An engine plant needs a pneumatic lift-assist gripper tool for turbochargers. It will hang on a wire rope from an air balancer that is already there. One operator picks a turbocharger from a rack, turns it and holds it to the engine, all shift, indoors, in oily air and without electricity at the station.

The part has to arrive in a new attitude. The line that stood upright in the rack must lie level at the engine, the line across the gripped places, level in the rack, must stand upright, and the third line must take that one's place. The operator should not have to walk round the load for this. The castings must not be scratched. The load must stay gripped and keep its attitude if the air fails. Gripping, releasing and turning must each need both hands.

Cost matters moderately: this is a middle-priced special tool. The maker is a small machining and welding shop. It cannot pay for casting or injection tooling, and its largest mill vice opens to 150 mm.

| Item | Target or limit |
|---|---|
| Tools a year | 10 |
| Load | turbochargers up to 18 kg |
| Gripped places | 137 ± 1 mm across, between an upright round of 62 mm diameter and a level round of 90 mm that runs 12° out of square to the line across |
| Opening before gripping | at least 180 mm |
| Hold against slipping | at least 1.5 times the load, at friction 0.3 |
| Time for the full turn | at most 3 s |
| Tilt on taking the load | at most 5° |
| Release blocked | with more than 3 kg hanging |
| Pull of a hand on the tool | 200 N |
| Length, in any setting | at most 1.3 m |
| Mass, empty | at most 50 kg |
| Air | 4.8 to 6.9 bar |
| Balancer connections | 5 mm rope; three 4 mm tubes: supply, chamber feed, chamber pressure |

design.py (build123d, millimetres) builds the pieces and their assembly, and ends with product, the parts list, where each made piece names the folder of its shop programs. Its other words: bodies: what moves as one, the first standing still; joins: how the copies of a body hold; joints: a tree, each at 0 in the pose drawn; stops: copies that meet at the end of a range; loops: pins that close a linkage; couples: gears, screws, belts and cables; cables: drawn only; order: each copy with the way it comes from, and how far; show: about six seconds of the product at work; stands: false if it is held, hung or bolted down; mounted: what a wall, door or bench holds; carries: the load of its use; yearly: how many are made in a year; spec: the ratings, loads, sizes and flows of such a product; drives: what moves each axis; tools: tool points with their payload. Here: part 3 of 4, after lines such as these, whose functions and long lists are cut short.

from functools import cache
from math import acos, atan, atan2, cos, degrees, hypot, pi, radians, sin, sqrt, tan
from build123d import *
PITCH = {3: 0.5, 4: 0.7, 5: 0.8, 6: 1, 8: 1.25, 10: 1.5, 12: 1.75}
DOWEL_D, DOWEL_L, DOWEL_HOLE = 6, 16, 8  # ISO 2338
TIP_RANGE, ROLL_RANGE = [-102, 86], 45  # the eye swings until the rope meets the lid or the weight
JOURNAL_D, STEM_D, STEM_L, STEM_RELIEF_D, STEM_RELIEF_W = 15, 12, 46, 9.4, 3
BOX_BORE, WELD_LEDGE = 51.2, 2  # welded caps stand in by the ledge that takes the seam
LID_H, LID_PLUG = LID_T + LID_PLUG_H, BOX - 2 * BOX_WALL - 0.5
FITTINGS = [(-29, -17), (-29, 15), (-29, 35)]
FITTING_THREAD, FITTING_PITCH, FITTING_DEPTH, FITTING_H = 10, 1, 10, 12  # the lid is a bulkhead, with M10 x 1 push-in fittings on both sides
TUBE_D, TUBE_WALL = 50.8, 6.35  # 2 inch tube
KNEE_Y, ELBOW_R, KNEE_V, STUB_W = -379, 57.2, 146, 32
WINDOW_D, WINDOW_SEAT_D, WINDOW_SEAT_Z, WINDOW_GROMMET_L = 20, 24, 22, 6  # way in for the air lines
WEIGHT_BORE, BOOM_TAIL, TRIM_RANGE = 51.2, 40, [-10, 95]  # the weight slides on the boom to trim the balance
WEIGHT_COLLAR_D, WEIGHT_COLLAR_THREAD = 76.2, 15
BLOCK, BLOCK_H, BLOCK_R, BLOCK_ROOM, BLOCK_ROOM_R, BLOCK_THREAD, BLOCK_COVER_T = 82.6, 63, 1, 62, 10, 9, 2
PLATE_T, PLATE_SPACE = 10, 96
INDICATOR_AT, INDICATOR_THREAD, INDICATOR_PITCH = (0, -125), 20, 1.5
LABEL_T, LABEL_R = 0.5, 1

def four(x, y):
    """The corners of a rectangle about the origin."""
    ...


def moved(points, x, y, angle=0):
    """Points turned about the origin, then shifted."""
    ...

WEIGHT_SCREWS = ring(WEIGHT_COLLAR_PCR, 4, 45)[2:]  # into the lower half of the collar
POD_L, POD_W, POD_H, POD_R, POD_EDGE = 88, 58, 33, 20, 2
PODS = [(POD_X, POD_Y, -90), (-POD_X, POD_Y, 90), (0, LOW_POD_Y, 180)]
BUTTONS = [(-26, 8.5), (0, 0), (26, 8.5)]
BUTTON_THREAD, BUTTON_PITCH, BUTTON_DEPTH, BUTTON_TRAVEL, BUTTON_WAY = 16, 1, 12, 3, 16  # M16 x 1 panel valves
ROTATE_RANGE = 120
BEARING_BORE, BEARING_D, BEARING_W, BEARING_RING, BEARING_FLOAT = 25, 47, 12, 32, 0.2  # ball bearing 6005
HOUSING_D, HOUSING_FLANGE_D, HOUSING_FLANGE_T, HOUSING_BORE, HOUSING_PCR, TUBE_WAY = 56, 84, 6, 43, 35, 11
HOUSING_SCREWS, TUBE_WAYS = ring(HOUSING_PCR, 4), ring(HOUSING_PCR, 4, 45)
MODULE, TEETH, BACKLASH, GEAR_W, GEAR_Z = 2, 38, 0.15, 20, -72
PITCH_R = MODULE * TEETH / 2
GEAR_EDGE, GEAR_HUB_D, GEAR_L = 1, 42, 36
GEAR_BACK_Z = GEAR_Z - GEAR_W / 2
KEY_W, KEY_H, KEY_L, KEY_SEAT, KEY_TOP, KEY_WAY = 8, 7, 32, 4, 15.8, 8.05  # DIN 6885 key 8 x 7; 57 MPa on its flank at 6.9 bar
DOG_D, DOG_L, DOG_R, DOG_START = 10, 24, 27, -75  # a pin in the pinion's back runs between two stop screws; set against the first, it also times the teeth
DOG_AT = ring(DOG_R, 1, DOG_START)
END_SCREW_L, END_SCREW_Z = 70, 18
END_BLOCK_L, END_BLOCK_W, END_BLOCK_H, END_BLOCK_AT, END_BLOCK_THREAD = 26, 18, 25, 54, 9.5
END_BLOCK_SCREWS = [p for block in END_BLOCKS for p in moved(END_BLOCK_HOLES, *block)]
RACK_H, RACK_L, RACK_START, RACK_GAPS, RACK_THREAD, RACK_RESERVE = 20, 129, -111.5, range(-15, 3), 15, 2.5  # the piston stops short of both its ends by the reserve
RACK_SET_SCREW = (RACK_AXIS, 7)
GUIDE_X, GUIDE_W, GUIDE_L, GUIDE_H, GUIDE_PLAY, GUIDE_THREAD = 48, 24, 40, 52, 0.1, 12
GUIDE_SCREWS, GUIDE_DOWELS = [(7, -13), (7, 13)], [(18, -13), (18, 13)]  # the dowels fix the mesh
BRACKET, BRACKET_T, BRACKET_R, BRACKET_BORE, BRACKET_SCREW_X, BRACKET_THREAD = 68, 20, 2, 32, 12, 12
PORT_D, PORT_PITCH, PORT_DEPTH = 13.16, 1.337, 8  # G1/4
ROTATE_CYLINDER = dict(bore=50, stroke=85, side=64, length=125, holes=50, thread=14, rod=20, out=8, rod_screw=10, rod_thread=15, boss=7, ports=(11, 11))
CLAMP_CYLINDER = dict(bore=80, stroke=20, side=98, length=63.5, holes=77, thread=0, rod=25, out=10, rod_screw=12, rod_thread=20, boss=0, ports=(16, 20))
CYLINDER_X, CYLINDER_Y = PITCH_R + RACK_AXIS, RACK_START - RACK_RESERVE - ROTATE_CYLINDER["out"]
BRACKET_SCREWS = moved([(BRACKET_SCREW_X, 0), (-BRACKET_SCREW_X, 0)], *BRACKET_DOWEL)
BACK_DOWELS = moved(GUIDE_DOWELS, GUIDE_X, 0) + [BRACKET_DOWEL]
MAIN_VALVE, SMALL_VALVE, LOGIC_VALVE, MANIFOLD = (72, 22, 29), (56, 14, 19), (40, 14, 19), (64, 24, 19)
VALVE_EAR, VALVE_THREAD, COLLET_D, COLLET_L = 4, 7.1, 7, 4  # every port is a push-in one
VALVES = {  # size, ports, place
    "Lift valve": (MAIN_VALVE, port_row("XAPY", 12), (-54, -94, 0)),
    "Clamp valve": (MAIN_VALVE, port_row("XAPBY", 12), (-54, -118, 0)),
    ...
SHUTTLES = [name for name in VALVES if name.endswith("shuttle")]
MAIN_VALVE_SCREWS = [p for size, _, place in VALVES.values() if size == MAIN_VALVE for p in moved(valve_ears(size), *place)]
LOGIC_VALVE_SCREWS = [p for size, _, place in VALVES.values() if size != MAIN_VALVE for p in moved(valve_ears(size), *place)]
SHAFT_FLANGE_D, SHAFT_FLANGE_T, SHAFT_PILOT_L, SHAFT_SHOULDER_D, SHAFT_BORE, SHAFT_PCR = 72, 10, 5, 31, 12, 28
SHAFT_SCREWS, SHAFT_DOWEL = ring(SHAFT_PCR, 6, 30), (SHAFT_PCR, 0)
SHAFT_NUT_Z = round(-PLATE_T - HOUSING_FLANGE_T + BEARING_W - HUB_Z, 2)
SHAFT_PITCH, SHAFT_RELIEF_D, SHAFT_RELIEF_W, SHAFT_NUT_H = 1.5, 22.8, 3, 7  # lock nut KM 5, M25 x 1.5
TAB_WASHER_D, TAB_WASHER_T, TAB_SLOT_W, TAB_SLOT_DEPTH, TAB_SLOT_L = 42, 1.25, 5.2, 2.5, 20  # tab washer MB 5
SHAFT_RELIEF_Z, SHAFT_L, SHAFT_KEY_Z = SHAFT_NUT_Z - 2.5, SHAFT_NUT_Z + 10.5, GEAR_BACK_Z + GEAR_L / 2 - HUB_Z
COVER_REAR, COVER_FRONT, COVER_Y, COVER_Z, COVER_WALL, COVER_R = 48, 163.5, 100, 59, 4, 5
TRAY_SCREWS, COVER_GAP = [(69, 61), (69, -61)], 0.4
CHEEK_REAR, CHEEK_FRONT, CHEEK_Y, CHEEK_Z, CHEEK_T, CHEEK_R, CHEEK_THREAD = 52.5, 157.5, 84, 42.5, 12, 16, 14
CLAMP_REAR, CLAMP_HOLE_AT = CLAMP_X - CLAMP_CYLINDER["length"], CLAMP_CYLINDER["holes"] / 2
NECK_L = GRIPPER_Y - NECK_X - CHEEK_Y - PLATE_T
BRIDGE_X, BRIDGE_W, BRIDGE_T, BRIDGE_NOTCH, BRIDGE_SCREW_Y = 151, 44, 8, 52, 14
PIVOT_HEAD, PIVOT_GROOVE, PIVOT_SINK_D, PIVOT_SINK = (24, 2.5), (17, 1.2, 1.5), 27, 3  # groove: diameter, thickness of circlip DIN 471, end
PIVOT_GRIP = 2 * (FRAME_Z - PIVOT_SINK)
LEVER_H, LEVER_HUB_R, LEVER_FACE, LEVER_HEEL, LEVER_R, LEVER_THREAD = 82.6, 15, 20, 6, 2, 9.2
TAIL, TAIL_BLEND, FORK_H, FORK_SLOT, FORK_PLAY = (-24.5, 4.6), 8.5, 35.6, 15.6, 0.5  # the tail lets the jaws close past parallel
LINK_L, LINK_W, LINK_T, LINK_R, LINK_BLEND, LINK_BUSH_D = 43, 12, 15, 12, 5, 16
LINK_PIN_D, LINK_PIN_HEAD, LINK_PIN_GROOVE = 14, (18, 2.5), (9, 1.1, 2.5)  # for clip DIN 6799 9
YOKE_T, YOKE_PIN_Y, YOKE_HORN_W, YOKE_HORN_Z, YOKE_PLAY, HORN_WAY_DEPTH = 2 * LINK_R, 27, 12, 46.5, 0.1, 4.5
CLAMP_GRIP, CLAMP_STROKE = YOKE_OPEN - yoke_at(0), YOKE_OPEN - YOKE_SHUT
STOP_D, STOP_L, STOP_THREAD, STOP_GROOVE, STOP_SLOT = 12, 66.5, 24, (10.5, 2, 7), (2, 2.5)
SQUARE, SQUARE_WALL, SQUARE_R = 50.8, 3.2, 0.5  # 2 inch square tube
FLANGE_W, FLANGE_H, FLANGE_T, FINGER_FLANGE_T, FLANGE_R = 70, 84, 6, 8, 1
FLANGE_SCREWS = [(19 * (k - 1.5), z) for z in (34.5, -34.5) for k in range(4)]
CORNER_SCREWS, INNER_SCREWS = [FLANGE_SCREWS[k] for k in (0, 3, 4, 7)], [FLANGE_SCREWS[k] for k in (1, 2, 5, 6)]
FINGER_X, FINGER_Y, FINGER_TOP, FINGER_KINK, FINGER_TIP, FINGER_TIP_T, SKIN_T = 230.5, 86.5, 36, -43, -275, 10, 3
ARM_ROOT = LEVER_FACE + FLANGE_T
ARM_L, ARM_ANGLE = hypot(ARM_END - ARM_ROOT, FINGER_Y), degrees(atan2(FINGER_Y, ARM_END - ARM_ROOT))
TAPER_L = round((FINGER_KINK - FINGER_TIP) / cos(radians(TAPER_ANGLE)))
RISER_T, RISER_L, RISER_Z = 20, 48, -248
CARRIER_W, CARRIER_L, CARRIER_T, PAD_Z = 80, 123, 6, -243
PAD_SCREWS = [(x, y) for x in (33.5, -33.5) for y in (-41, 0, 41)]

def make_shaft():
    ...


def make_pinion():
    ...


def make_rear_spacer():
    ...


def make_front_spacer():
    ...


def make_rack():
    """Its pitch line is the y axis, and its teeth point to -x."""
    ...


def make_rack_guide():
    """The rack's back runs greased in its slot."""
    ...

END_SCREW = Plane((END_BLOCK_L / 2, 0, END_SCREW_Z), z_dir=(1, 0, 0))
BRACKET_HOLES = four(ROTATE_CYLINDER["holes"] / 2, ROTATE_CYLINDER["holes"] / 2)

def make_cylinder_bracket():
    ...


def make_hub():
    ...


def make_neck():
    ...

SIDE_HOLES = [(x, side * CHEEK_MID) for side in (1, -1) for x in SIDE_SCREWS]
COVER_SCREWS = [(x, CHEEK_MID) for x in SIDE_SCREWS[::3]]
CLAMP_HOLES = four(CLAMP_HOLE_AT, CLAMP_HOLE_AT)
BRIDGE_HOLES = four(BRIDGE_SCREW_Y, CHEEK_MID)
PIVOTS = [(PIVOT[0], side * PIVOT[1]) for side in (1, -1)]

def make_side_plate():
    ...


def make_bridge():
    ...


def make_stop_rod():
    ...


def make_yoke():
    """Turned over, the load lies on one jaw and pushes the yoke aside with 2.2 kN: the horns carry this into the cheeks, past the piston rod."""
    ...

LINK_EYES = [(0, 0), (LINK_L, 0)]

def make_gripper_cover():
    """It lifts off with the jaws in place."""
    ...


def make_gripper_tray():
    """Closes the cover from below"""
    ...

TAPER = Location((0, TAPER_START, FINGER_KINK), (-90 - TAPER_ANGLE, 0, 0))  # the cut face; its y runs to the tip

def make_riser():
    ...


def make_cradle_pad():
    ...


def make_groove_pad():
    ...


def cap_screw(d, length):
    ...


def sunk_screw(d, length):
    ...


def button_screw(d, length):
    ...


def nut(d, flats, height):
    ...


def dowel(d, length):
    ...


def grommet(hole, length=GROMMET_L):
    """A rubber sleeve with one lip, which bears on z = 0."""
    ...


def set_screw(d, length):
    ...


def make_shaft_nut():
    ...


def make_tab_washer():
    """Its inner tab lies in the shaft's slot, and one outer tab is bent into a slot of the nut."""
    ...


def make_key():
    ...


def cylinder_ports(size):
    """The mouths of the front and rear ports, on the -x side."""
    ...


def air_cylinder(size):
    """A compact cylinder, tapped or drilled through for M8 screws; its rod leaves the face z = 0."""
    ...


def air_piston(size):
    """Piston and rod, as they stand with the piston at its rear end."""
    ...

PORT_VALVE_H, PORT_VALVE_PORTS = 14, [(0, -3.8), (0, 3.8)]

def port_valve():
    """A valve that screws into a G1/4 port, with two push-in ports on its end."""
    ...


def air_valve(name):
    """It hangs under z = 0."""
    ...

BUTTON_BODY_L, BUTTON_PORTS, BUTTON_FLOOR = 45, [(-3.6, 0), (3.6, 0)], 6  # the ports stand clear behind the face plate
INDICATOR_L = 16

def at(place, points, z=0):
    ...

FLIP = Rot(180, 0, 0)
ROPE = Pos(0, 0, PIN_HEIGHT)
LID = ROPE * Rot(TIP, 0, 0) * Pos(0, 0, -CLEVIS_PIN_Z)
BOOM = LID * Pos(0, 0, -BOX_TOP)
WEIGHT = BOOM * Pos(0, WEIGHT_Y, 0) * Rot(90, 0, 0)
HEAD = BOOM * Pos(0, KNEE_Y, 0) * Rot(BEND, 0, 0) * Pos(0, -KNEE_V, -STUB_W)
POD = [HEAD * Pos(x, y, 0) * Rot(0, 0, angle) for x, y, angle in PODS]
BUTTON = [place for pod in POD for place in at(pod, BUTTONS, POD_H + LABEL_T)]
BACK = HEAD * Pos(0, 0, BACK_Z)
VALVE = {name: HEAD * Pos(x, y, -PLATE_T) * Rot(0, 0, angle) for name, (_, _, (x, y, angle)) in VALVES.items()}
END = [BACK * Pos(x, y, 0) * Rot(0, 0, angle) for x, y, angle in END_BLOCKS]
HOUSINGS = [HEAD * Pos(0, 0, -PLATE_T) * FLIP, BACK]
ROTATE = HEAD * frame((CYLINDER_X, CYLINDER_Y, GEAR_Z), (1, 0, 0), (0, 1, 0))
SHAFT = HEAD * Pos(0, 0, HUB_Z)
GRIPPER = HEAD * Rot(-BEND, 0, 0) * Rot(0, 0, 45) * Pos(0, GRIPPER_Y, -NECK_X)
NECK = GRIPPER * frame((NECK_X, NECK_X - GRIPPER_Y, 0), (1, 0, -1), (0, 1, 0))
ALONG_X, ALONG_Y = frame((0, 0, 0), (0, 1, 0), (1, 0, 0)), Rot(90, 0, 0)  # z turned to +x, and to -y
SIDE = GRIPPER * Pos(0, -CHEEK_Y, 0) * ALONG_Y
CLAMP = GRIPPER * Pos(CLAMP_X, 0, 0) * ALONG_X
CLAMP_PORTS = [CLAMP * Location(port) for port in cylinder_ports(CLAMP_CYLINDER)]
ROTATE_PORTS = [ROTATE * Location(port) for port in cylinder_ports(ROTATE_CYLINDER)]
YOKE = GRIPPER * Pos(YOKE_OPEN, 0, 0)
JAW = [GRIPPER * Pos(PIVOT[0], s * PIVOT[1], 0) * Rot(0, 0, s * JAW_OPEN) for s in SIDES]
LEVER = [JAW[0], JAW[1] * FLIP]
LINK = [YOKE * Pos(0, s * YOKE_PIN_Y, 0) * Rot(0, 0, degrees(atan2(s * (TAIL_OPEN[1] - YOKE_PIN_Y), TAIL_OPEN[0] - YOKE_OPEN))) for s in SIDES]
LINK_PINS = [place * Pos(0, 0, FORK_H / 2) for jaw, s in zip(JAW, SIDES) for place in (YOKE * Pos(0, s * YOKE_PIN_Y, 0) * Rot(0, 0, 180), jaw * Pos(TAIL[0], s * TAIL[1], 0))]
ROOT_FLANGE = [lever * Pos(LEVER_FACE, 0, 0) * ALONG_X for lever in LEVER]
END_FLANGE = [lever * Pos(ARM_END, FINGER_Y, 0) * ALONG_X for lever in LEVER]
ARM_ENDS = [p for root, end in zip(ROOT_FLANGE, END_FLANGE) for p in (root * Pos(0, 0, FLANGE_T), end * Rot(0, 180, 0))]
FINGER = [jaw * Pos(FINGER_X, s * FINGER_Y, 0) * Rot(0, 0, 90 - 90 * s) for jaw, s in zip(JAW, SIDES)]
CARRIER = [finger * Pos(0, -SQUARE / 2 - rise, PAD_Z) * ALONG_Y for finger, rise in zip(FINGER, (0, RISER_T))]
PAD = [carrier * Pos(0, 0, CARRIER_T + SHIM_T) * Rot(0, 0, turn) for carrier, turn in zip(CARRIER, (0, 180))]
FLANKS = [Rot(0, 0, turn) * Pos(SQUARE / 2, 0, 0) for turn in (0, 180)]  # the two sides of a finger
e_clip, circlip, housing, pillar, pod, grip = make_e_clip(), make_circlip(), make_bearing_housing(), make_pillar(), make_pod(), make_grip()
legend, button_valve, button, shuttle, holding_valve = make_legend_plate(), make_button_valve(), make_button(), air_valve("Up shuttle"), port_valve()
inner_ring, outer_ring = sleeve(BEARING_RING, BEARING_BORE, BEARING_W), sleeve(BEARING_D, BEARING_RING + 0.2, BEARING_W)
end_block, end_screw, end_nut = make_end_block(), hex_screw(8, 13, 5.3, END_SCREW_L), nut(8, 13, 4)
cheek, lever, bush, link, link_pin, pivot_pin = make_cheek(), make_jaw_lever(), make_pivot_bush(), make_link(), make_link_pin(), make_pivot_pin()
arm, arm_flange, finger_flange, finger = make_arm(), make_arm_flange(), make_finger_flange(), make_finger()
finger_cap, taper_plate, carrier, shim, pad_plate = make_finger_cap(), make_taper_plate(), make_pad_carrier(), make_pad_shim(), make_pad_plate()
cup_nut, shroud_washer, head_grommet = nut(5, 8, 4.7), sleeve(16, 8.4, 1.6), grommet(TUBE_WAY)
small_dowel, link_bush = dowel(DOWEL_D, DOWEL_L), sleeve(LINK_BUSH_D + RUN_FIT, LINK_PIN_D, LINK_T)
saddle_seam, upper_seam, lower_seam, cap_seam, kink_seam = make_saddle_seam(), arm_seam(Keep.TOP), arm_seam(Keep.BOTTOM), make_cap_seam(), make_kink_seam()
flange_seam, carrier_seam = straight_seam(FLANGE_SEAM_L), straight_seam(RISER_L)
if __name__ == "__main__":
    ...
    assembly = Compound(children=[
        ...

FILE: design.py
        *[q * cap_screw(5, 14) for p in HOUSINGS for q in at(p, HOUSING_SCREWS, HOUSING_FLANGE_T)],  # Housing screw
        *[p * Pos(0, 0, HOUSING_FLANGE_T - BEARING_W) * outer_ring for p in HOUSINGS],  # Bearing outer ring
        *[p * Pos(0, 0, HOUSING_FLANGE_T - BEARING_W) * inner_ring for p in HOUSINGS],  # Bearing inner ring
        *[p * FLIP * head_grommet for p in at(HEAD, TUBE_WAYS[1:], -PLATE_T - HOUSING_FLANGE_T)],  # Head grommet
        VALVE["Lift valve"] * air_valve("Lift valve"),  # Lift valve-1
        VALVE["Clamp valve"] * air_valve("Clamp valve"),  # Clamp valve-1
        VALVE["Rotate valve"] * air_valve("Rotate valve"),  # Rotate valve-1
        VALVE["Regulator"] * air_valve("Regulator"),  # Regulator-1
        VALVE["Run valve"] * air_valve("Run valve"),  # Run valve-1
        VALVE["Run branch"] * air_valve("Run branch"),  # Run branch-1
        VALVE["Sense valve"] * air_valve("Sense valve"),  # Sense valve-1
        VALVE["Interlock valve"] * air_valve("Interlock valve"),  # Interlock valve-1
        VALVE["AND valve"] * air_valve("AND valve"),  # AND valve-1
        VALVE["Com branch"] * air_valve("Com branch"),  # Com branch-1
        *[VALVE[name] * shuttle for name in SHUTTLES],  # Shuttle valve
        VALVE["Manifold"] * air_valve("Manifold"),  # Manifold-1
        *[p * FLIP * cap_screw(4, 35) for p in at(HEAD, MAIN_VALVE_SCREWS, -PLATE_T - MAIN_VALVE[2])],  # Valve screw
        *[p * FLIP * cap_screw(4, 25) for p in at(HEAD, LOGIC_VALVE_SCREWS, -PLATE_T - LOGIC_VALVE[2])],  # Logic screw
        *[p * small_dowel for p in at(BACK, BACK_DOWELS, -DOWEL_HOLE)],  # Back dowel
        ROTATE * Rot(0, 0, 180) * make_cylinder_bracket(),  # Cylinder bracket-1
        *[p * FLIP * cap_screw(8, 20) for p in at(BACK, BRACKET_SCREWS, -PLATE_T)],  # Bracket screw
        ROTATE * air_cylinder(ROTATE_CYLINDER),  # Rotate cylinder-1
        ROTATE * Pos(0, 0, RACK_RESERVE) * air_piston(ROTATE_CYLINDER),  # Rotate piston-1
        *[p * cap_screw(8, 30) for p in at(ROTATE, BRACKET_HOLES, BRACKET_T)],  # Rotate cylinder screw
        *[p * holding_valve for p in ROTATE_PORTS],  # Holding valve
        ROTATE * Pos(0, 0, RACK_START - CYLINDER_Y - 12) * dowel(10, 25),  # Rack stud-1
        HEAD * Pos(PITCH_R, RACK_START, GEAR_Z) * make_rack(),  # Rack-1
        HEAD * Pos(PITCH_R, RACK_START, GEAR_Z + GEAR_W / 2) * Pos(*RACK_SET_SCREW) * set_screw(5, 5),  # Rack set screw-1
        BACK * Pos(GUIDE_X, 0, 0) * make_rack_guide(),  # Rack guide-1
        *[p * FLIP * cap_screw(6, 20) for p in at(BACK * Pos(GUIDE_X, 0, 0), GUIDE_SCREWS, -PLATE_T)],  # Guide screw
        *[p * end_block for p in END],  # End block
        *[p * FLIP * cap_screw(6, 18) for p in at(BACK, END_BLOCK_SCREWS, -PLATE_T)],  # End block screw
        *[p * Pos(DOG_D / 2 + END_SCREW_L - END_BLOCK_AT, 0, END_SCREW_Z) * ALONG_X * end_screw for p in END],  # End screw
        *[p * Location(END_SCREW) * end_nut for p in END],  # End nut
        SHAFT * make_shaft(),  # Shaft-1
        SHAFT * Pos(BEARING_BORE / 2 - KEY_SEAT, 0, SHAFT_KEY_Z) * make_key(),  # Key-1
        BACK * Pos(0, 0, HOUSING_FLANGE_T) * make_rear_spacer(),  # Rear spacer-1
        HEAD * Pos(0, 0, GEAR_BACK_Z) * make_pinion(),  # Pinion-1
        HEAD * Pos(*DOG_AT[0], GEAR_BACK_Z - DOG_L / 2) * dowel(DOG_D, DOG_L),  # Dog pin-1
        HEAD * Pos(0, 0, GEAR_BACK_Z + GEAR_L) * make_front_spacer(),  # Front spacer-1
        SHAFT * Pos(0, 0, SHAFT_NUT_Z) * make_tab_washer(),  # Tab washer-1
        SHAFT * Pos(0, 0, SHAFT_NUT_Z + TAB_WASHER_T) * make_shaft_nut(),  # Shaft nut-1
        SHAFT * Pos(0, 0, SHAFT_L) * grommet(SHAFT_BORE),  # Shaft grommet-1
        *[p * cap_screw(6, 20) for p in at(SHAFT, SHAFT_SCREWS, SHAFT_FLANGE_T)],  # Shaft screw
        SHAFT * Pos(*SHAFT_DOWEL, -DOWEL_HOLE) * small_dowel,  # Shaft dowel-1
        SHAFT * make_hub(),  # Hub-1
        NECK * make_neck(),  # Neck-1
        SIDE * make_side_plate(),  # Side plate-1
        *[p * cap_screw(5, 20) for p in at(SIDE, SIDE_HOLES, PLATE_T)],  # Side screw
        *[GRIPPER * turn * Pos(0, 0, CHEEK_Z) * cheek for turn in (Pos(), FLIP)],  # Cheek
        CLAMP * air_cylinder(CLAMP_CYLINDER),  # Clamp cylinder-1
        CLAMP * Pos(0, 0, CLAMP_STROKE) * air_piston(CLAMP_CYLINDER),  # Clamp piston-1
        *[p * FLIP * cap_screw(8, 75) for p in at(GRIPPER * ALONG_X, CLAMP_HOLES, CLAMP_REAR)],  # Clamp cylinder screw
        CLAMP_PORTS[0] * port_valve(),  # Check valve-1
        CLAMP_PORTS[1] * port_valve(),  # Port tee-1
        YOKE * make_yoke(),  # Yoke-1
        YOKE * ALONG_X * Pos(0, 0, YOKE_T / 2) * sunk_screw(12, 30),  # Yoke screw-1
        *[p * Pos(0, 0, -LINK_T / 2) * link for p in LINK],  # Link
        *[q * link_bush for p in LINK for q in at(p, LINK_EYES, -LINK_T / 2)],  # Link bush
        *[p * link_pin for p in LINK_PINS],  # Link pin
        *[p * Pos(0, 0, -FORK_H - 0.15 - LINK_PIN_GROOVE[1]) * e_clip for p in LINK_PINS],  # Link clip
        *[p * lever for p in LEVER],  # Jaw lever
        *[p * turn * Pos(0, 0, LEVER_H / 2) * bush for p in JAW for turn in (Pos(), FLIP)],  # Pivot bush
        *[p * pivot_pin for p in at(GRIPPER, PIVOTS, PIVOT_GRIP / 2)],  # Pivot pin
        *[p * circlip for p in at(GRIPPER, PIVOTS, -PIVOT_GRIP / 2 - 0.15 - PIVOT_GROOVE[1])],  # Pivot clip
        GRIPPER * ALONG_X * Pos(0, 0, BRIDGE_X) * make_bridge(),  # Bridge-1
        *[p * sunk_screw(5, 20) for p in at(GRIPPER * ALONG_X, BRIDGE_HOLES, BRIDGE_X + BRIDGE_T)],  # Bridge screw
        YOKE * ALONG_X * Pos(0, 0, YOKE_T / 2) * make_stop_rod(),  # Stop rod-1

        GRIPPER * ALONG_X * Pos(0, 0, BRIDGE_X + BRIDGE_T) * nut(12, 18, 6),  # Stop nut-1
        GRIPPER * make_gripper_cover(),  # Gripper cover-1
        *[p * FLIP * button_screw(5, 25) for p in at(GRIPPER * ALONG_Y, COVER_SCREWS, -COVER_Y)],  # Cover screw
        GRIPPER * make_gripper_tray(),  # Gripper tray-1
        *[p * FLIP * button_screw(5, 16) for p in at(GRIPPER, TRAY_SCREWS, -COVER_Z)],  # Tray screw
        *[p * Pos(ARM_ROOT, 0, 0) * Rot(0, 0, ARM_ANGLE) * arm for p in LEVER],  # Arm
        *[p * arm_flange for p in ROOT_FLANGE + END_FLANGE],  # Arm flange
        *[q * cap_screw(5, 14) for p in ROOT_FLANGE for q in at(p, FLANGE_SCREWS, FLANGE_T)],  # Arm screw
        *[p * Pos(0, 0, FLANGE_T) * finger_flange for p in END_FLANGE],  # Finger flange
        *[q * FLIP * cap_screw(5, 12) for p in END_FLANGE for q in at(p, INNER_SCREWS)],  # Finger screw
        *[q * FLIP * cap_screw(5, 18) for p in END_FLANGE for q in at(p, CORNER_SCREWS)],  # Corner screw
        *[p * finger for p in FINGER],  # Finger
        *[p * Pos(0, 0, FINGER_TOP) * finger_cap for p in FINGER],  # Finger cap
        *[p * TAPER * Pos(0, (TAPER_L + WELD_LEDGE) / 2, 0) * taper_plate for p in FINGER],  # Taper plate
        FINGER[1] * Pos(0, -SQUARE / 2, RISER_Z) * ALONG_Y * make_riser(),  # Riser-1
        *[p * carrier for p in CARRIER],  # Pad carrier
        PAD[0] * make_groove_pad(),  # Groove pad-1
        PAD[1] * make_cradle_pad(),  # Cradle pad-1
        *[p * pad_plate for p in PAD],  # Pad plate
        *[p * Pos(0, 0, CARRIER_T) * shim for p in CARRIER],  # Pad shim
        *[q * FLIP * cap_screw(5, 16) for p in CARRIER for q in at(p, PAD_SCREWS)],  # Pad screw
        *[p * upper_seam for p in ARM_ENDS],  # Upper arm seam
        *[p * lower_seam for p in ARM_ENDS],  # Lower arm seam
        *[p * Pos(0, 0, FLANGE_T + FINGER_FLANGE_T) * flank * flange_seam for p in END_FLANGE for flank in FLANKS],  # Flange seam
        *[p * Pos(0, 0, FINGER_TOP) * cap_seam for p in FINGER],  # Cap seam
        *[p * TAPER * kink_seam for p in FINGER],  # Kink seam
        *[p * Pos(0, RISER_Z - PAD_Z, 0) * FLIP * flank * carrier_seam for p in CARRIER for flank in FLANKS],  # Carrier seam
    ])


# ---- The product
def spot(place, x=0, y=0, z=0):
    return [round(v, 4) for v in (place * Pos(x, y, z)).position]


def way(place, x, y, z):
    return [round(v, 6) for v in ((place * Pos(x, y, z)).position - place.position).normalized()]


def copies(name, last, first=1):
    return [f"{name}-{k}" for k in range(first, last + 1)]


def one(*names):
    return [f"{name}-1" for name in names]


def made(name, material, finish, **more):
    return {name: {"folder": name.lower().replace(" ", "_"), "material": material, "finish": finish, **more}}


def bought(name, what, finish=None, **more):
    return {name: {"bought": what, **({"finish": finish} if finish else {}), **more}}


def thread(male, d, start, end, pitch=None):
    return {"male": male, "d": d, "pitch": pitch or PITCH[d], "from": list(start), "to": list(end)}


def put(names, place=None, direction=(0, 0, 1), travel=40, **more):
    step = {"put": [names] if isinstance(names, str) else names, **more}
    return {**step, "from": way(place, *direction), "travel": travel} if place else step


LOW_BAR, HIGH_BAR, PAYLOAD = 4.8, 6.9, 18
ALU, STEEL, BLACK, ORANGE, AMBER = "aluminium 6061-T6", "steel C45", "blackened steel", "#d2601a paint", "#b8862b plastic"
BRIGHT_PIECES = ["Bearing cup", "Lid", "Box", "Box floor", "Saddle", "Collar cap", "Boom", "Stop post", "Stub", "Head block", "Block cover",
                 "Face plate", "Back plate", "Pillar", "Bearing housing", "Cylinder bracket", "Rack guide", "End block", "Hub", "Neck", "Side plate", "Cheek",
                 "Arm", "Arm flange", "Finger flange", "Finger", "Finger cap", "Taper plate", "Riser", "Pad carrier", "Pad shim", "Pad plate"]
CAP_SCREWS = {"Cup screw": "M5x40", "Lid screw": "M8x20", "Collar screw": "M8x20", "Post screw": "M5x30", "Weight screw": "M6x110", "Keeper screw": "M8x25", "Foot screw": "M6x18",
              "Block screw": "M4x10", "Pod screw": "M5x35", "Shroud screw": "M8x16", "Housing screw": "M5x14", "Valve screw": "M4x35", "Logic screw": "M4x25",
              "Bracket screw": "M8x20", "Rotate cylinder screw": "M8x30", "Guide screw": "M6x20", "End block screw": "M6x18", "Shaft screw": "M6x20", "Side screw": "M5x20",
              "Clamp cylinder screw": "M8x75", "Arm screw": "M5x14", "Finger screw": "M5x12", "Corner screw": "M5x18", "Pad screw": "M5x16"}
SEAMS = ("Floor seam", "Saddle seam", "Stub seam", "Upper arm seam", "Lower arm seam", "Flange seam", "Cap seam", "Kink seam", "Carrier seam")


def cylinder_threads(size):
    holes, length = four(size["holes"] / 2, size["holes"] / 2), size["length"]
    return [thread(False, 8, (x, y, z), (x, y, z + run)) for x, y in holes for z, run in ((0, -size["thread"]), (-length, size["thread"])) if run] \
        + [thread(False, PORT_D, port.origin, port.origin - port.z_dir * PORT_DEPTH, PORT_PITCH) for port in cylinder_ports(size)]


def rod_threads(size):
    return [thread(False, size["rod_screw"], (0, 0, size["out"]), (0, 0, size["out"] - size["rod_thread"]))]


FITTING_THREADS = [thread(True, FITTING_THREAD, (0, 0, 0), (0, 0, -8), FITTING_PITCH)]
PORT_THREADS = [thread(True, PORT_D, (0, 0, 0), (0, 0, 1 - PORT_DEPTH), PORT_PITCH)]
ROTATE_UNIT, CLAMP_UNIT = "double-acting compact air cylinder 50 x 85, 10 bar, NBR seals", "double-acting compact air cylinder 80 x 20, 10 bar, NBR seals"
BUTTON_UNIT, INDICATOR_UNIT, THRUST_UNIT = "push-button air valve 3/2, spring return, M16x1", "pneumatic pressure indicator, green, M20x1.5", "thrust ball bearing 51102"

# Every screw and stud goes in with medium threadlocker; those on the covers are only snug. Air fittings go in with thread sealant.
pieces = {}
for entry in [
    *[made(name, ALU, "aluminium") for name in BRIGHT_PIECES],
    *[made(name, STEEL, BLACK) for name in ("Shaft", "Pinion", "Rack", "Rear spacer", "Front spacer", "Yoke", "Link")],
    made("Stop rod", STEEL, BLACK, threads=[thread(True, STOP_D, (0, 0, 0), (0, 0, STOP_THREAD))]),
    made("Bridge", STEEL, BLACK, threads=[thread(False, STOP_D, (0, 0, 0), (0, 0, BRIDGE_T))]),
    made("Clevis", "alloy steel 42CrMo4", BLACK, threads=[thread(True, STEM_D, (0, 0, -STEM_L), (0, 0, -LID_H - STEM_RELIEF_W))]),
    *[made(name, "alloy steel 42CrMo4", BLACK) for name in ("Link pin", "Pivot pin")],
    *[made(name, "phosphor bronze", "bronze") for name in ("Eye bush", "Hanger bush")],
    *[made(name, ALU, "#1b1b1b paint") for name in ("Pod", "Grip")],
    *[made(name, "aluminium 5052-H32", "#c4b892 paint") for name in ("Data plate", "Warning plate")],
    made("Legend plate", "aluminium 5052-H32", "#e4e2d6 paint"),
    *[made(name, "PA12", ORANGE) for name in ("Right shroud", "Left shroud", "Gripper cover", "Gripper tray")],
    *[made(name, "rubber", AMBER) for name in ("Cradle pad", "Groove pad")],
    made("Counterweight", "mild steel S235", "#e2741a paint"),
    made("Jaw lever", "aluminium 7075-T6", "aluminium"),
    *[bought(name, f"ISO4762 {size}", BLACK) for name, size in CAP_SCREWS.items()],
    *[bought(name, "ISO10642 M8x25", BLACK) for name in ("Face screw", "Back screw")],
    *[bought(name, f"TIG filler rod ER5356, laid as the {name.lower()}", "aluminium", material="aluminium 5052-H32") for name in SEAMS],
    *[bought(name, "ISO2338 6x16") for name in ("Foot dowel", "Back dowel", "Shaft dowel")],
    *[bought(name, "BEARING 6005") for name in ("Bearing outer ring", "Bearing inner ring")],
    *[bought(name, THRUST_UNIT, "steel", material="bearing steel 100Cr6", grams=12) for name in ("Thrust race", "Thrust washer")],
    bought("Yoke screw", "ISO10642 M12x30", BLACK), bought("Bridge screw", "ISO10642 M5x20", BLACK), bought("Grip screw", "ISO10642 M5x40", BLACK),
    bought("Label screw", "ISO7380 M3x6", "zinc steel"),
    bought("Cover screw", "ISO7380 M5x25", BLACK), bought("Tray screw", "ISO7380 M5x16", BLACK), bought("Link clip", "DIN6799 9", BLACK),
    bought("Boom grommet", f"sleeve grommet for a hole of {WINDOW_D}", "black rubber", material="rubber NBR"),
    bought("Boom cap", "ribbed plug for 2 inch tube with a 1/4 inch wall", "black plastic", material="LDPE"),
    bought("Head grommet", f"sleeve grommet for a hole of {TUBE_WAY}", "black rubber", material="rubber NBR"),
    bought("Shaft grommet", f"sleeve grommet for a hole of {SHAFT_BORE}", "black rubber", material="rubber NBR"),
    bought("Hanger washer", "ISO7089 M12", "zinc steel"), bought("Cup nut", "ISO4032 M5", "zinc steel"), bought("Stop nut", "ISO4035 M12", BLACK), bought("Shroud washer", "ISO7089 M8", "zinc steel"),
    bought("Rack set screw", "ISO4026 M5x5", BLACK), bought("End screw", f"ISO4017 M8x{END_SCREW_L}", BLACK), bought("End nut", "ISO4035 M8", BLACK), bought("Dog pin", f"ISO2338 {DOG_D}x{DOG_L}"),
    bought("Hanger nut", "castle nut DIN 935 M12, class 8", "zinc steel", material="steel", threads=[thread(False, STEM_D, (0, 0, 0), (0, 0, 10))]),
    bought("Hanger split pin", "split pin ISO 1234 3.2x22", "zinc steel", material="steel", set=True),
    bought("Clevis split pin", "split pin ISO 1234 2x14", "zinc steel", material="steel", set=True),
    bought("Pivot clip", "circlip DIN 471 18x1.2", BLACK, material="spring steel", flexible=True),
    bought("Pivot bush", "flanged wrapped bush ISO 3547 18x20x17, PTFE-lined", "zinc steel", material="steel"),
    bought("Link bush", "wrapped bush ISO 3547 14x16x15, PTFE-lined", "zinc steel", material="steel"),
    bought("Rack stud", "stud M10x25, class 8.8", BLACK, material="steel", threads=[thread(True, 10, (0, 0, 0), (0, 0, 25))]),
    bought("Key", "parallel key DIN 6885 A 8x7x32", "steel", material=STEEL),
    bought("Tab washer", "tab washer MB 5", "steel", material="steel"),
    bought("Shaft nut", "shaft nut KM 5", "steel", material="steel", threads=[thread(False, BEARING_BORE, (0, 0, 0), (0, 0, SHAFT_NUT_H), SHAFT_PITCH)]),
    bought("Rope", "wire rope 5 mm 7x19, galvanised, 16 kN", "zinc steel", material="steel", grams=60),
    bought("Thimble", "rope thimble DIN 6899 for 5 mm", "zinc steel", material="steel", grams=10),
    bought("Rope clip", "wire rope clip EN 13411-5 for 5 mm", "zinc steel", material="steel", grams=22),
    bought("Clevis pin", "clevis pin 8x24 with split pin hole, yellow zinc", "brass", material=STEEL),
    bought("Lid fitting", "push-in fitting M10x1 for 4 mm tube, with sealing washer", "nickel", material="brass", grams=14, threads=FITTING_THREADS),
    bought("Inner fitting", "push-in fitting M10x1 for 4 mm tube", "nickel", material="brass", grams=12, threads=FITTING_THREADS),
    bought("Elbow", "butt-weld elbow for 2 inch tube, cut to 55 degrees", "aluminium", material=ALU),
    bought("Weight collar", "two-piece mountable clamp collar, bore 2 inch, with two M6 holes in its face", BLACK, material="steel",
           threads=[thread(False, 6, (x, y, 0), (x, y, WEIGHT_COLLAR_THREAD)) for x, y in WEIGHT_SCREWS]),
    bought("Indicator", INDICATOR_UNIT, "chrome", material="brass", grams=30, threads=[thread(True, INDICATOR_THREAD, (0, 0, 0), (0, 0, -PLATE_T), INDICATOR_PITCH)]),
    bought("Indicator lens", INDICATOR_UNIT, "#35d070 plastic", material="PC", grams=2),
    bought("Button valve", BUTTON_UNIT, "#f0f0ee plastic", material="acetal (POM)", grams=21, threads=[thread(True, BUTTON_THREAD, (0, 0, 0), (0, 0, -10), BUTTON_PITCH)]),
    bought("Button", BUTTON_UNIT, "black plastic", material="acetal (POM)", grams=3),
    bought("Lift valve", "air-piloted valve 3/3, closed centre, with throttles, silenced", "aluminium", material="aluminium", grams=110),
    bought("Interlock valve", "adjustable pressure-sensing valve 3/2, normally open, two outlets", "aluminium", material="aluminium", grams=40),
    bought("Sense valve", "adjustable pressure-sensing valve 3/2, normally closed, with a through port for its pilot", "aluminium", material="aluminium", grams=40),
    bought("Run valve", "air-piloted valve 3/2, normally closed, spring return", "aluminium", material="aluminium", grams=40),
    bought("Regulator", f"in-line pressure regulator, preset to {LOW_BAR} bar", "aluminium", material="aluminium", grams=40),
    *[bought(name, f"push-in distributor, {len(VALVES[name][1])} ports", "#2f6fb5 plastic", material="acetal (POM)", grams=18) for name in ("Run branch", "Com branch")],
    bought("Rotate valve", "air-piloted flip-flop valve 5/2, detented, silenced", "aluminium", material="aluminium", grams=110),
    bought("Clamp valve", "double air-piloted valve 5/2, silenced", "aluminium", material="aluminium", grams=110),
    bought("Shuttle valve", "shuttle (OR) air valve", "#2f6fb5 plastic", material="acetal (POM)", grams=14),
    bought("AND valve", "two-pressure (AND) air valve", "#2f6fb5 plastic", material="acetal (POM)", grams=14),
    bought("Manifold", "air distributor block, 11 push-in ports", "aluminium", material="aluminium", grams=70),
    bought("Rotate cylinder", ROTATE_UNIT, "aluminium", material="aluminium", grams=725, threads=cylinder_threads(ROTATE_CYLINDER)),
    bought("Rotate piston", ROTATE_UNIT, "chrome", material="steel", grams=310, threads=rod_threads(ROTATE_CYLINDER)),
    bought("Clamp cylinder", CLAMP_UNIT, "aluminium", material="aluminium", grams=880, threads=cylinder_threads(CLAMP_CYLINDER)),
    bought("Clamp piston", CLAMP_UNIT, "chrome", material="steel", grams=340, threads=rod_threads(CLAMP_CYLINDER)),
    bought("Holding valve", "pilot-operated check valve with meter-out throttle G1/4", "nickel", material="brass", grams=40, threads=PORT_THREADS),
    bought("Check valve", "pilot-operated check valve G1/4", "nickel", material="brass", grams=35, threads=PORT_THREADS),
    bought("Port tee", "throttling branch fitting G1/4", "nickel", material="brass", grams=30, threads=PORT_THREADS),
]:
    pieces.update(entry)

JAW_NAMES, JAW_PADS = ("far", "near"), ("Groove pad-1", "Cradle pad-1")
BUTTON_NAMES = ["right up", "right down", "right com", "left com", "left down", "left up", "rotate", "unclamp", "clamp"]


def share(name, count, k):
    """The copies that fall to the kth of several like groups."""
    return copies(name, count * (k + 1), count * k + 1)


def counted(counts):
    return [c for name, count in counts.items() for c in copies(name, count)]


JAW_COUNTS = {"Pivot bush": 2, "Arm screw": 8, "Finger screw": 4, "Corner screw": 4, "Pad screw": 6, "Upper arm seam": 2, "Lower arm seam": 2, "Flange seam": 2, "Carrier seam": 2}
VALVE_COPIES = one(*[name for name in VALVES if name not in SHUTTLES]) + copies("Shuttle valve", 3)
VALVE_SCREWS = copies("Valve screw", len(MAIN_VALVE_SCREWS)) + copies("Logic screw", len(LOGIC_VALVE_SCREWS))


def jaw_copies(k):
    n = k + 1
    return [f"{name}-{n}" for name in ("Jaw lever", "Arm", "Arm flange", "Finger flange", "Finger", "Finger cap", "Taper plate", "Pad carrier", "Pad shim", "Pad plate", "Cap seam", "Kink seam")] \
        + [f"Arm flange-{n + 2}", f"Link pin-{2 * n}", f"Link clip-{2 * n}", JAW_PADS[k]] + one("Riser") * k + [c for name, count in JAW_COUNTS.items() for c in share(name, count, k)]


bodies = {
    "rope": one("Rope", "Thimble", "Eye bush") + copies("Rope clip", 2),
    "clevis": one("Clevis", "Clevis pin", "Clevis split pin", "Thrust washer", "Hanger washer", "Hanger nut", "Hanger split pin"),
    "box": one("Lid", "Hanger bush", "Thrust race", "Bearing cup", "Box", "Box floor", "Floor seam", "Saddle", "Collar cap")
    + counted({"Cup screw": 2, "Cup nut": 2, "Lid fitting": 3, "Inner fitting": 3, "Lid screw": 4, "Saddle seam": 2, "Collar screw": 2}),
    "head": one("Boom", "Boom grommet", "Boom cap", "Elbow", "Stub", "Stub seam", "Head block", "Block cover", "Face plate", "Data plate", "Warning plate", "Indicator", "Indicator lens",
                "Right shroud", "Left shroud", "Back plate", "Cylinder bracket", "Rotate cylinder", "Rack guide") + VALVE_COPIES + VALVE_SCREWS
    + counted({"Stop post": 2, "Post screw": 2, "Foot dowel": 2, "Foot screw": 4, "Block screw": 4, "Label screw": 6, "Pod": 3, "Grip": 3, "Pod screw": 6, "Grip screw": 3, "Legend plate": 9,
               "Button valve": 9, "Shroud washer": 2, "Shroud screw": 2, "Pillar": 6, "Face screw": 6, "Back screw": 6, "Bearing housing": 2, "Housing screw": 8,
               "Bearing outer ring": 2, "Back dowel": 3, "Bracket screw": 2, "Rotate cylinder screw": 4, "Holding valve": 2, "Guide screw": 2, "Head grommet": 3,
               "End block": 2, "End block screw": 4, "End screw": 2, "End nut": 2}),
    "weight": one("Counterweight", "Weight collar", "Keeper screw") + copies("Weight screw", 2),
    "rack": one("Rotate piston", "Rack stud", "Rack", "Rack set screw"),
    "gripper": one("Shaft", "Key", "Rear spacer", "Pinion", "Dog pin", "Front spacer", "Tab washer", "Shaft nut", "Shaft dowel", "Hub", "Neck", "Side plate", "Clamp cylinder",
                   "Check valve", "Port tee", "Bridge", "Stop rod", "Stop nut", "Gripper cover", "Gripper tray", "Shaft grommet")
    + counted({"Bearing inner ring": 2, "Shaft screw": 6, "Side screw": 8, "Cheek": 2, "Clamp cylinder screw": 4, "Pivot pin": 2, "Pivot clip": 2,
               "Bridge screw": 4, "Cover screw": 2, "Tray screw": 2}),
    "yoke": one("Clamp piston", "Yoke", "Yoke screw") + [f"{name}-{n}" for name in ("Link pin", "Link clip") for n in (1, 3)],
    **{f"{name} link": [f"Link-{k + 1}", *share("Link bush", 2, k)] for k, name in enumerate(JAW_NAMES)},
    **{f"{name} jaw": jaw_copies(k) for k, name in enumerate(JAW_NAMES)},
    **{f"{name} button": [f"Button-{k + 1}"] for k, name in enumerate(BUTTON_NAMES)},
}

WELDS = [("Box floor-1", "Box-1"), ("Saddle-1", "Box-1"), ("Elbow-1", "Boom-1"), ("Stub-1", "Elbow-1"), ("Head block-1", "Stub-1"),
         ("Neck-1", "Hub-1"), ("Side plate-1", "Neck-1"), ("Pad carrier-1", "Finger-1"), ("Riser-1", "Finger-2"), ("Pad carrier-2", "Riser-1"),
         *[(f"Arm flange-{n + end}", f"Arm-{n}") for n in (1, 2) for end in (0, 2)],
         *[(f"{name}-{n}", f"Finger-{n}") for n in (1, 2) for name in ("Finger flange", "Finger cap", "Taper plate", "Cap seam", "Kink seam")],
         ("Floor seam-1", "Box floor-1"), ("Stub seam-1", "Stub-1"), *[(seam, "Saddle-1") for seam in copies("Saddle seam", 2)],
         *[(seam, f"{on}-{k + 1}") for name, on in (("Upper arm seam", "Arm"), ("Lower arm seam", "Arm"), ("Flange seam", "Finger"), ("Carrier seam", "Pad carrier")) for k in (0, 1) for seam in share(name, 2, k)]]
PRESSED = [("Eye bush-1", "Thimble-1"), ("Hanger bush-1", "Lid-1"), ("Thrust race-1", "Lid-1"), ("Shaft dowel-1", "Hub-1"), ("Dog pin-1", "Pinion-1"),
           *[(name, "Face plate-1") for name in copies("Foot dowel", 2)], *[(name, "Back plate-1") for name in copies("Back dowel", 3)],
           ("Boom grommet-1", "Boom-1"), ("Boom cap-1", "Boom-1"), ("Shaft grommet-1", "Shaft-1"), *[(name, "Bearing housing-1") for name in copies("Head grommet", 3)],
           *[(f"Bearing outer ring-{n}", f"Bearing housing-{n}") for n in (1, 2)],
           *[(name, f"{on}-{k + 1}") for bush, on in (("Pivot bush", "Jaw lever"), ("Link bush", "Link")) for k in (0, 1) for name in share(bush, 2, k)]]
joins = [[*pair, "weld"] for pair in WELDS] + [[*pair, "press"] for pair in PRESSED] \
    + [[pad, f"Pad plate-{k + 1}", "overmould"] for k, pad in enumerate(JAW_PADS)] \
    + [["Rope clip-1", "Rope-1", "clamp"], ["Rope clip-2", "Rope-1", "clamp"]] \
    + [["Rope-1", "Thimble-1", "tie"]]  # the rope lies in the thimble's groove, and the lower clip keeps it there


def joint(name, kind, on, moves, place, axis, **more):
    return {"name": name, "type": kind, "on": on, "moves": moves, "at": spot(place), "axis": way(place, *axis), **more}


X, Y, Z = (1, 0, 0), (0, 1, 0), (0, 0, 1)
NX, NY, NZ = (-1, 0, 0), (0, -1, 0), (0, 0, -1)
RACK_RATIO = radians(PITCH_R)
joints = [
    joint("tip", "hinge", "rope", "clevis", ROPE, X, range=TIP_RANGE, holds_by="hand"),  # the rope also lets the tool swing and lean sideways
    joint("yaw", "hinge", "clevis", "box", LID, Z, holds_by="hand"),
    joint("roll", "hinge", "box", "head", BOOM, Y, range=[-ROLL_RANGE, ROLL_RANGE], holds_by=["Collar cap-1", "Boom-1"]),  # a trim: at 14 N m its two M8 screws press with 17 kN, and the dry seat holds 260 N m
    joint("trim", "slide", "head", "weight", WEIGHT, NZ, range=TRIM_RANGE, holds_by=["Weight collar-1", "Boom-1"]),  # each 11 lifts the empty tool's nose by a degree, and 90 levels it; the collar's two M6 screws hold 4 kN along the boom
    joint("rotate", "hinge", "head", "gripper", HEAD * Pos(0, 0, GEAR_Z), Z, range=[0, ROTATE_RANGE]),
    joint("rack", "slide", "head", "rack", ROTATE, Z, range=[0, round(ROTATE_RANGE * RACK_RATIO, 2)]),
    joint("clamp", "slide", "gripper", "yoke", YOKE, NX, range=[0, round(CLAMP_STROKE, 2)]),
    *[joint(f"{name} jaw", "hinge", "gripper", f"{name} jaw", LEVER[k], NZ) for k, name in enumerate(JAW_NAMES)],
    *[joint(f"{name} link", "hinge", "yoke", f"{name} link", LINK[k], Z) for k, name in enumerate(JAW_NAMES)],
    # A spring inside each valve returns its button, which keeps no setting
    *[joint(f"{name} button", "slide", "head", f"{name} button", BUTTON[k], NZ, range=[0, BUTTON_TRAVEL], holds_by=[f"Button-{k + 1}", f"Button valve-{k + 1}"]) for k, name in enumerate(BUTTON_NAMES)],
]


def laid(seams, places, direction):
    """Each seam comes from the side of the torch."""
    return [put(seam, place, direction, 20) for seam, place in zip(seams, places)]


def jaw_groups(k):
    n, finger, root, end = k + 1, FINGER[k], ROOT_FLANGE[k], END_FLANGE[k]
    return [
        {"group": f"arm {n}", "steps": [put(f"Arm-{n}"), put(f"Arm flange-{n}", root, NZ), put(f"Arm flange-{n + 2}", end, Z),
                                        put(share("Upper arm seam", 2, k), root, Y), put(share("Lower arm seam", 2, k), root, NY)]},
        {"group": f"pad {n}", "steps": [put(f"Pad plate-{n}"), put(JAW_PADS[k], PAD[k], Z)]},
        {"group": f"finger {n}", "steps": [put(f"Finger-{n}"), put(f"Taper plate-{n}", finger * TAPER, Z), put(f"Finger cap-{n}", finger, Z), put(f"Finger flange-{n}", end, NZ),
                                           *[put("Riser-1", finger, NY)] * k, put(f"Pad carrier-{n}", finger, NY),
                                           put(f"Kink seam-{n}", finger * TAPER, Z), put(f"Cap seam-{n}", finger, Z),
                                           *laid(share("Flange seam", 2, k), [end * flank for flank in FLANKS], (1, 0, 1)),
                                           *laid(share("Carrier seam", 2, k), [CARRIER[k] * FLIP * flank for flank in FLANKS], (1, 0, 1))]},
        {"group": f"jaw {n}", "steps": [put(f"@arm {n}"), put(f"@finger {n}", end, Z, 80), put(share("Finger screw", 4, k) + share("Corner screw", 4, k), end, NZ, 20),
                                        put(f"Pad shim-{n}", PAD[k], Z, 20), put(f"@pad {n}", PAD[k], Z, 20), put(share("Pad screw", 6, k), PAD[k], NZ, 20)]},
        {"group": f"lever {n}", "steps": [put(f"Jaw lever-{n}"), put(f"Pivot bush-{2 * n - 1}", GRIPPER, Z), put(f"Pivot bush-{2 * n}", GRIPPER, NZ)]},
        {"group": f"link {n}", "steps": [put(f"Link-{n}"), put(share("Link bush", 2, k), GRIPPER, Z)]},
    ]


def jaw_steps(k):
    return [put(f"@jaw {k + 1}", ROOT_FLANGE[k], Z, 80), put(share("Arm screw", 8, k), ROOT_FLANGE[k], Z, 20)]


def pod_group(k):
    return {"group": f"pod {k + 1}", "steps": [put(f"Pod-{k + 1}"), put(f"Grip-{k + 1}", POD[k], Y), put(share("Legend plate", 3, k), HEAD),
                                               *[put([f"Button valve-{n}", f"Button-{n}"], HEAD, Z, 60) for n in range(3 * k + 1, 3 * k + 4)]]}


# The panel is piped and tried on the bench; only nine lines cross to it from the boom and the cylinders, and are pushed in through the back plate's windows.
order = [
    {"group": "box", "steps": [put("Box-1"), put("Box floor-1", BOOM, NZ), put("Saddle-1", BOOM, NY), put("Floor seam-1", BOOM, NZ), put(copies("Saddle seam", 2), BOOM, NY)]},
    {"group": "boom", "steps": [put("Head block-1"), put("Stub-1", HEAD, Y), put("Stub seam-1", HEAD, Y, 90), put("Elbow-1", HEAD, Y), put("Boom-1", BOOM, Y)]},
    {"group": "neck", "steps": [put("Neck-1"), put("Hub-1", HEAD, Z), put("Side plate-1", GRIPPER, Y)]},
    *jaw_groups(0), *jaw_groups(1),
    {"group": "toggle", "steps": [put("Yoke-1"), put("@link 1", GRIPPER, Y), put("@link 2", GRIPPER, NY), put("@lever 1", GRIPPER, Y), put("@lever 2", GRIPPER, NY),
                                  put(copies("Link pin", 4), GRIPPER, Z, 70), *[put(f"Link clip-{k + 1}", place, NX, 14) for k, place in enumerate(LINK_PINS)]]},
    {"group": "stop", "steps": [put("Stop rod-1"), put("Stop nut-1", GRIPPER, NX)]},
    {"group": "gripper", "steps": [
        put(one("Clamp cylinder", "Clamp piston")), put(one("Check valve", "Port tee"), GRIPPER, NY), put("@toggle", GRIPPER, X), put("Yoke screw-1", GRIPPER, X),
        put("Cheek-1", GRIPPER, Z), put("Cheek-2", GRIPPER, NZ), put(copies("Clamp cylinder screw", 4), GRIPPER, NX, 80), put("Bridge-1", GRIPPER, X), put(copies("Bridge screw", 4), GRIPPER, X),
        put(copies("Pivot pin", 2), GRIPPER, Z, 110), put(copies("Pivot clip", 2), GRIPPER, NZ, 10), put("@stop", GRIPPER, X),
        put("@neck", GRIPPER, NY), put(copies("Side screw", 8), GRIPPER, NY, 25), put("Shaft dowel-1", HEAD), put("Shaft-1", HEAD), put(copies("Shaft screw", 6), HEAD)]},
    {"group": "rack drive", "steps": [put(one("Rotate cylinder", "Rotate piston")), put("Rack stud-1", HEAD, Y), put("Rack-1", HEAD, Y), put("Rack set screw-1", HEAD), put("Cylinder bracket-1", HEAD, Y, 150),
                                      put(copies("Rotate cylinder screw", 4), HEAD, Y), put(copies("Holding valve", 2), HEAD, NX), put("Rack guide-1", HEAD, X)]},
    *[{"group": f"end {k + 1}", "steps": [put(f"End screw-{k + 1}"), put(f"End nut-{k + 1}", place, NX, 75), put(f"End block-{k + 1}", place, NX, 70)]} for k, place in enumerate(END)],
    {"group": "pinion", "steps": [put("Pinion-1"), put("Dog pin-1", HEAD, NZ)]},
    *[pod_group(k) for k in range(3)],
    {"group": "panel", "steps": [
        put("Face plate-1"), put(copies("Foot dowel", 2), HEAD), put("Bearing housing-1", HEAD, NZ), put(copies("Housing screw", 4), HEAD, NZ),
        put(one("Bearing outer ring", "Bearing inner ring"), HEAD, NZ), put(copies("Head grommet", 3), HEAD, NZ),
        put(one("Data plate", "Warning plate"), HEAD), put(copies("Label screw", 6), HEAD), put(one("Indicator", "Indicator lens"), HEAD),
        *[put(f"@pod {n}", HEAD) for n in (1, 2, 3)], put(copies("Pod screw", 6) + copies("Grip screw", 3), HEAD, Z, 50), put(VALVE_COPIES, HEAD, NZ), put(VALVE_SCREWS, HEAD, NZ, 50)]},
    {"group": "lid", "steps": [
        put("Lid-1"), put("Hanger bush-1", LID), put(one("Thrust race", "Thrust washer"), LID, NZ), put("Clevis-1", LID, Z, 50), put("Hanger washer-1", LID, NZ), put("Hanger nut-1", LID, NZ),
        put("Hanger split pin-1", LID, X, 25), put(copies("Inner fitting", 3), LID, NZ), put("Bearing cup-1", LID, NZ),
        put(copies("Cup screw", 2), LID, NZ, 50), put(copies("Cup nut", 2), LID), put(copies("Lid fitting", 3), LID)]},
    {"group": "eye", "steps": [put("Thimble-1"), put("Eye bush-1", ROPE, X), put("Rope-1", in_place="wound"), put("Rope clip-1", ROPE, Z, 240), put("Rope clip-2", ROPE, Z, 80)]},
    put("Back plate-1"), put(copies("Back dowel", 3), HEAD), put("Bearing housing-2", HEAD), put(copies("Housing screw", 8, 5), HEAD), put(["Bearing outer ring-2", "Bearing inner ring-2"], HEAD),
    put("@rack drive", HEAD, Z, 90), put(copies("Guide screw", 2), HEAD, NZ), put(copies("Bracket screw", 2), HEAD, NZ),
    put("@end 1", HEAD), put("@end 2", HEAD), put(copies("End block screw", 4), HEAD, NZ),
    put(copies("Pillar", 6), HEAD), put(copies("Back screw", 6), HEAD, NZ),
    put("@gripper", HEAD, NZ, 160), put("Rear spacer-1", HEAD, Z, 120),
    put("Key-1", path=[[6 * v for v in way(HEAD, *X)], [100 * v for v in way(HEAD, *Z)]]), put("@pinion", HEAD, Z, 110), put("Front spacer-1", HEAD, Z, 80),
    put("@panel", HEAD, Z, 60), put(copies("Face screw", 6), HEAD), put("Tab washer-1", HEAD), put("Shaft nut-1", HEAD), put("Shaft grommet-1", HEAD),
    put("@boom", HEAD), put(copies("Foot screw", 4), HEAD, Z, 70), put("Block cover-1", HEAD), put(copies("Block screw", 4), HEAD),
    put("@box", BOOM, Y, 480), put("Collar cap-1", BOOM, Z, 130), put(copies("Collar screw", 2), BOOM), put("Boom grommet-1", BOOM, Z, 110),
    put(copies("Stop post", 2), BOOM, Z, 100), put(copies("Post screw", 2), BOOM, Z, 100),
    put("@lid", BOOM, Z, 60), *[put(f"Lid screw-{k + 1}", BOOM, side) for k, side in enumerate((X, Y, NX, NY))],
    put("Weight collar-1", BOOM, Y, 170), put("Counterweight-1", BOOM, Y, 150), put(copies("Weight screw", 2), BOOM, Y, 120), put("Keeper screw-1", BOOM, NZ), put("Boom cap-1", BOOM, Y),
    *jaw_steps(0), *jaw_steps(1),
    put("Gripper cover-1", path=[[110 * v for v in way(GRIPPER, *Z)], [200 * v for v in way(BOOM, *NX)]]), put(copies("Cover screw", 2), GRIPPER, Y),
    put("Gripper tray-1", GRIPPER, NZ), put(copies("Tray screw", 2), GRIPPER, NZ),
    put("Right shroud-1", HEAD, X, 260), put("Left shroud-1", HEAD, NX, 260), put(copies("Shroud washer", 2), HEAD), put(copies("Shroud screw", 2), HEAD),
    put("@eye", ROPE), put("Clevis pin-1", ROPE, X), put("Clevis split pin-1", LID, Z, 20),
]


# ---- Air lines, all of polyurethane tube
MAIN_TUBE, PILOT_TUBE, TUBE_BEND = 4, 3, 3.15  # diameters; the bends' radius, in diameters
COIL_AT, COIL_R, COIL_PITCH, COIL_START, COIL_STEPS = (-27, -5), 11, 35, 108, 28
PILOT_LEVELS, MAIN_LEVEL, BLOCK_LEVEL = (-46, -49.5), -57, 44  # heights at which the lines cross the head


def corner(body, place, x=0, y=0, z=0, radius=None):
    return body, (place * Pos(x, y, z)).position, radius


def air_line(d, finish, corners, lead=()):
    """A tube along straight runs, bent round each corner."""
    def point(body, where, heading):
        return [body, [round(v, 3) for v in where], [round(v, 4) for v in heading]]

    runs = [(b[1] - a[1]).normalized() for a, b in zip(corners, corners[1:])]
    through = [*lead, point(*corners[0][:2], runs[0])]
    for (body, where, radius), before, after in zip(corners[1:], runs, runs[1:]):
        leg = (radius or TUBE_BEND * d) * tan(radians(before.get_angle(after)) / 2)
        through += [point(body, where - before * leg, before), point(body, where + after * leg, after)]
    return {"d": d, "finish": finish, "through": through + [point(*corners[-1][:2], runs[-1])]}


def port(name, letter):
    size, ports, place = VALVES[name]
    return *moved([ports[letter]], *place)[0], -PLATE_T - size[2] - COLLET_L


def button_port(name, outlet):
    k = BUTTON_NAMES.index(name)
    return *moved(moved(BUTTON_PORTS, *BUTTONS[k % 3]), *PODS[k // 3])[outlet], POD_H + LABEL_T - BUTTON_BODY_L - COLLET_L


def crossing(start, end, height, *via):
    """The corners from one port to another, across the head at a height."""
    return [corner("head", HEAD, *p) for p in (start, (*start[:2], height), *[(*v, height) for v in via], (*end[:2], height), end)]


def tube_way(k, side):
    """One of two places, side by side, in a hole beside the front bearing."""
    return moved([(HOUSING_PCR, side * (MAIN_TUBE / 2 + 0.1))], 0, 0, 45 + 90 * k)[0]


def lane(k):
    return (k - 1) * (MAIN_TUBE + 0.5)


def coil_line(k):
    """Down the coil, to a fitting on the lid."""
    turns = [radians(60 * step) for step in range(COIL_STEPS, -1, -1)]
    rise = COIL_PITCH / (2 * pi)
    coil = [["box", spot(ROPE, COIL_AT[0] + COIL_R * sin(a), COIL_AT[1] - COIL_R * cos(a), COIL_START + rise * a + lane(k)), way(ROPE, -COIL_R * cos(a), -COIL_R * sin(a), -rise)] for a in turns]
    corners = [corner("box", LID, COIL_AT[0] + 8, lane(k) + 4, 98), corner("box", LID, COIL_AT[0] + 7, lane(k) + 6, 76), *[corner("box", LID, *FITTINGS[k], z) for z in (26, FITTING_H)]]
    return air_line(MAIN_TUBE, "black plastic", corners, coil)


def boom_line(k, hole, end):
    """From a fitting under the lid, along the boom and into the head."""
    x = lane(k)
    corners = [*[corner("box", LID, *FITTINGS[k], -LID_H - FITTING_H - drop) for drop in (0, 12)], corner("head", BOOM, x, 0, TUBE_D / 2 + 8), corner("head", BOOM, x, 0, 0),
               corner("head", BOOM, x, KNEE_Y, 0, ELBOW_R), corner("head", HEAD, x, BLOCK_ROOM / 2 - 6, STUB_W)]
    return air_line(MAIN_TUBE, "black plastic", corners + crossing((*hole, STUB_W), end, MAIN_LEVEL))


def mouth(body, valve, k, out=0):
    """A corner in front of one of a port valve's two ports."""
    return corner(body, valve, *PORT_VALVE_PORTS[k], PORT_VALVE_H + COLLET_L + out)


def clamp_line(letter, side, valve):
    """From the clamp valve up into the head block, then down the shaft and along the neck."""
    knee = NECK * Pos(0, side * (MAIN_TUBE / 2 + 0.2), 0)
    x, y, z = (HEAD.inverse() * knee).position
    corners = crossing(port("Clamp valve", letter), (*tube_way(1, side), BLOCK_LEVEL), MAIN_LEVEL) + [corner("head", HEAD, x, y, BLOCK_LEVEL), corner("gripper", knee), corner("gripper", knee, 0, 0, NECK_L - 10)]
    return air_line(MAIN_TUBE, "blue plastic", corners + [mouth("gripper", valve, side > 0, out) for out in (5, 0)])


def holding_line(d, finish, start, valve, k):
    """From a port on the panel to a holding valve."""
    out = mouth("head", valve, k, 13)
    return air_line(d, finish, [corner("head", HEAD, *start), corner("head", HEAD, *start[:2], (HEAD.inverse() * Pos(out[1])).position.Z), out, mouth("head", valve, k)])


PAST_CYLINDER = (-6, -257)
MAINS = [(port("Manifold", "A"), port("Lift valve", "P")), (port("Manifold", "G"), port("Regulator", "P")), (port("Manifold", "H"), port("Run valve", "P")),
         (port("Regulator", "A"), port("Clamp valve", "P")), (port("Run valve", "A"), port("Run branch", "P")), (port("Run branch", "A"), port("Rotate valve", "P"))]
FEEDS = [(port("Manifold", letter), button_port(name, 0)) for letter, name in zip("BCDEFK", ("left up", "left down", "left com", "right up", "right down", "right com"))] \
    + [(port("Manifold", "I"), port("Sense valve", "P"))]
SIGNALS = [*[(button_port(f"{side} {name}", 1), port(f"{name.title()} shuttle", letter)) for side, letter in (("left", "X"), ("right", "Y")) for name in ("up", "down", "com")],
           (port("Up shuttle", "A"), port("Lift valve", "X")), (port("Down shuttle", "A"), port("Lift valve", "Y")), (port("Com shuttle", "A"), port("Com branch", "P"), (0, -92)),
           (port("Com branch", "A"), button_port("clamp", 0)), (port("Com branch", "B"), button_port("rotate", 0), PAST_CYLINDER), (port("Com branch", "C"), port("AND valve", "X")),
           (button_port("clamp", 1), port("Clamp valve", "X")), (button_port("rotate", 1), port("Run valve", "X"), PAST_CYLINDER), (port("Run branch", "B"), port("Rotate valve", "X")),
           (port("Sense valve", "Y"), port("Interlock valve", "X")), (port("Sense valve", "A"), port("Interlock valve", "P")),
           (port("Interlock valve", "A"), button_port("unclamp", 0)), (port("Interlock valve", "B"), (*INDICATOR_AT, -INDICATOR_L - COLLET_L)),
           (button_port("unclamp", 1), port("AND valve", "Y")), (port("AND valve", "A"), port("Clamp valve", "Y"))]

CHECK_PILOT = [mouth("gripper", CLAMP_PORTS[0], 0), mouth("gripper", CLAMP_PORTS[0], 0, 11), corner("gripper", CLAMP_PORTS[0], -10, 14, PORT_VALVE_H + COLLET_L + 11),
               mouth("gripper", CLAMP_PORTS[1], 1, 11), mouth("gripper", CLAMP_PORTS[1], 1)]
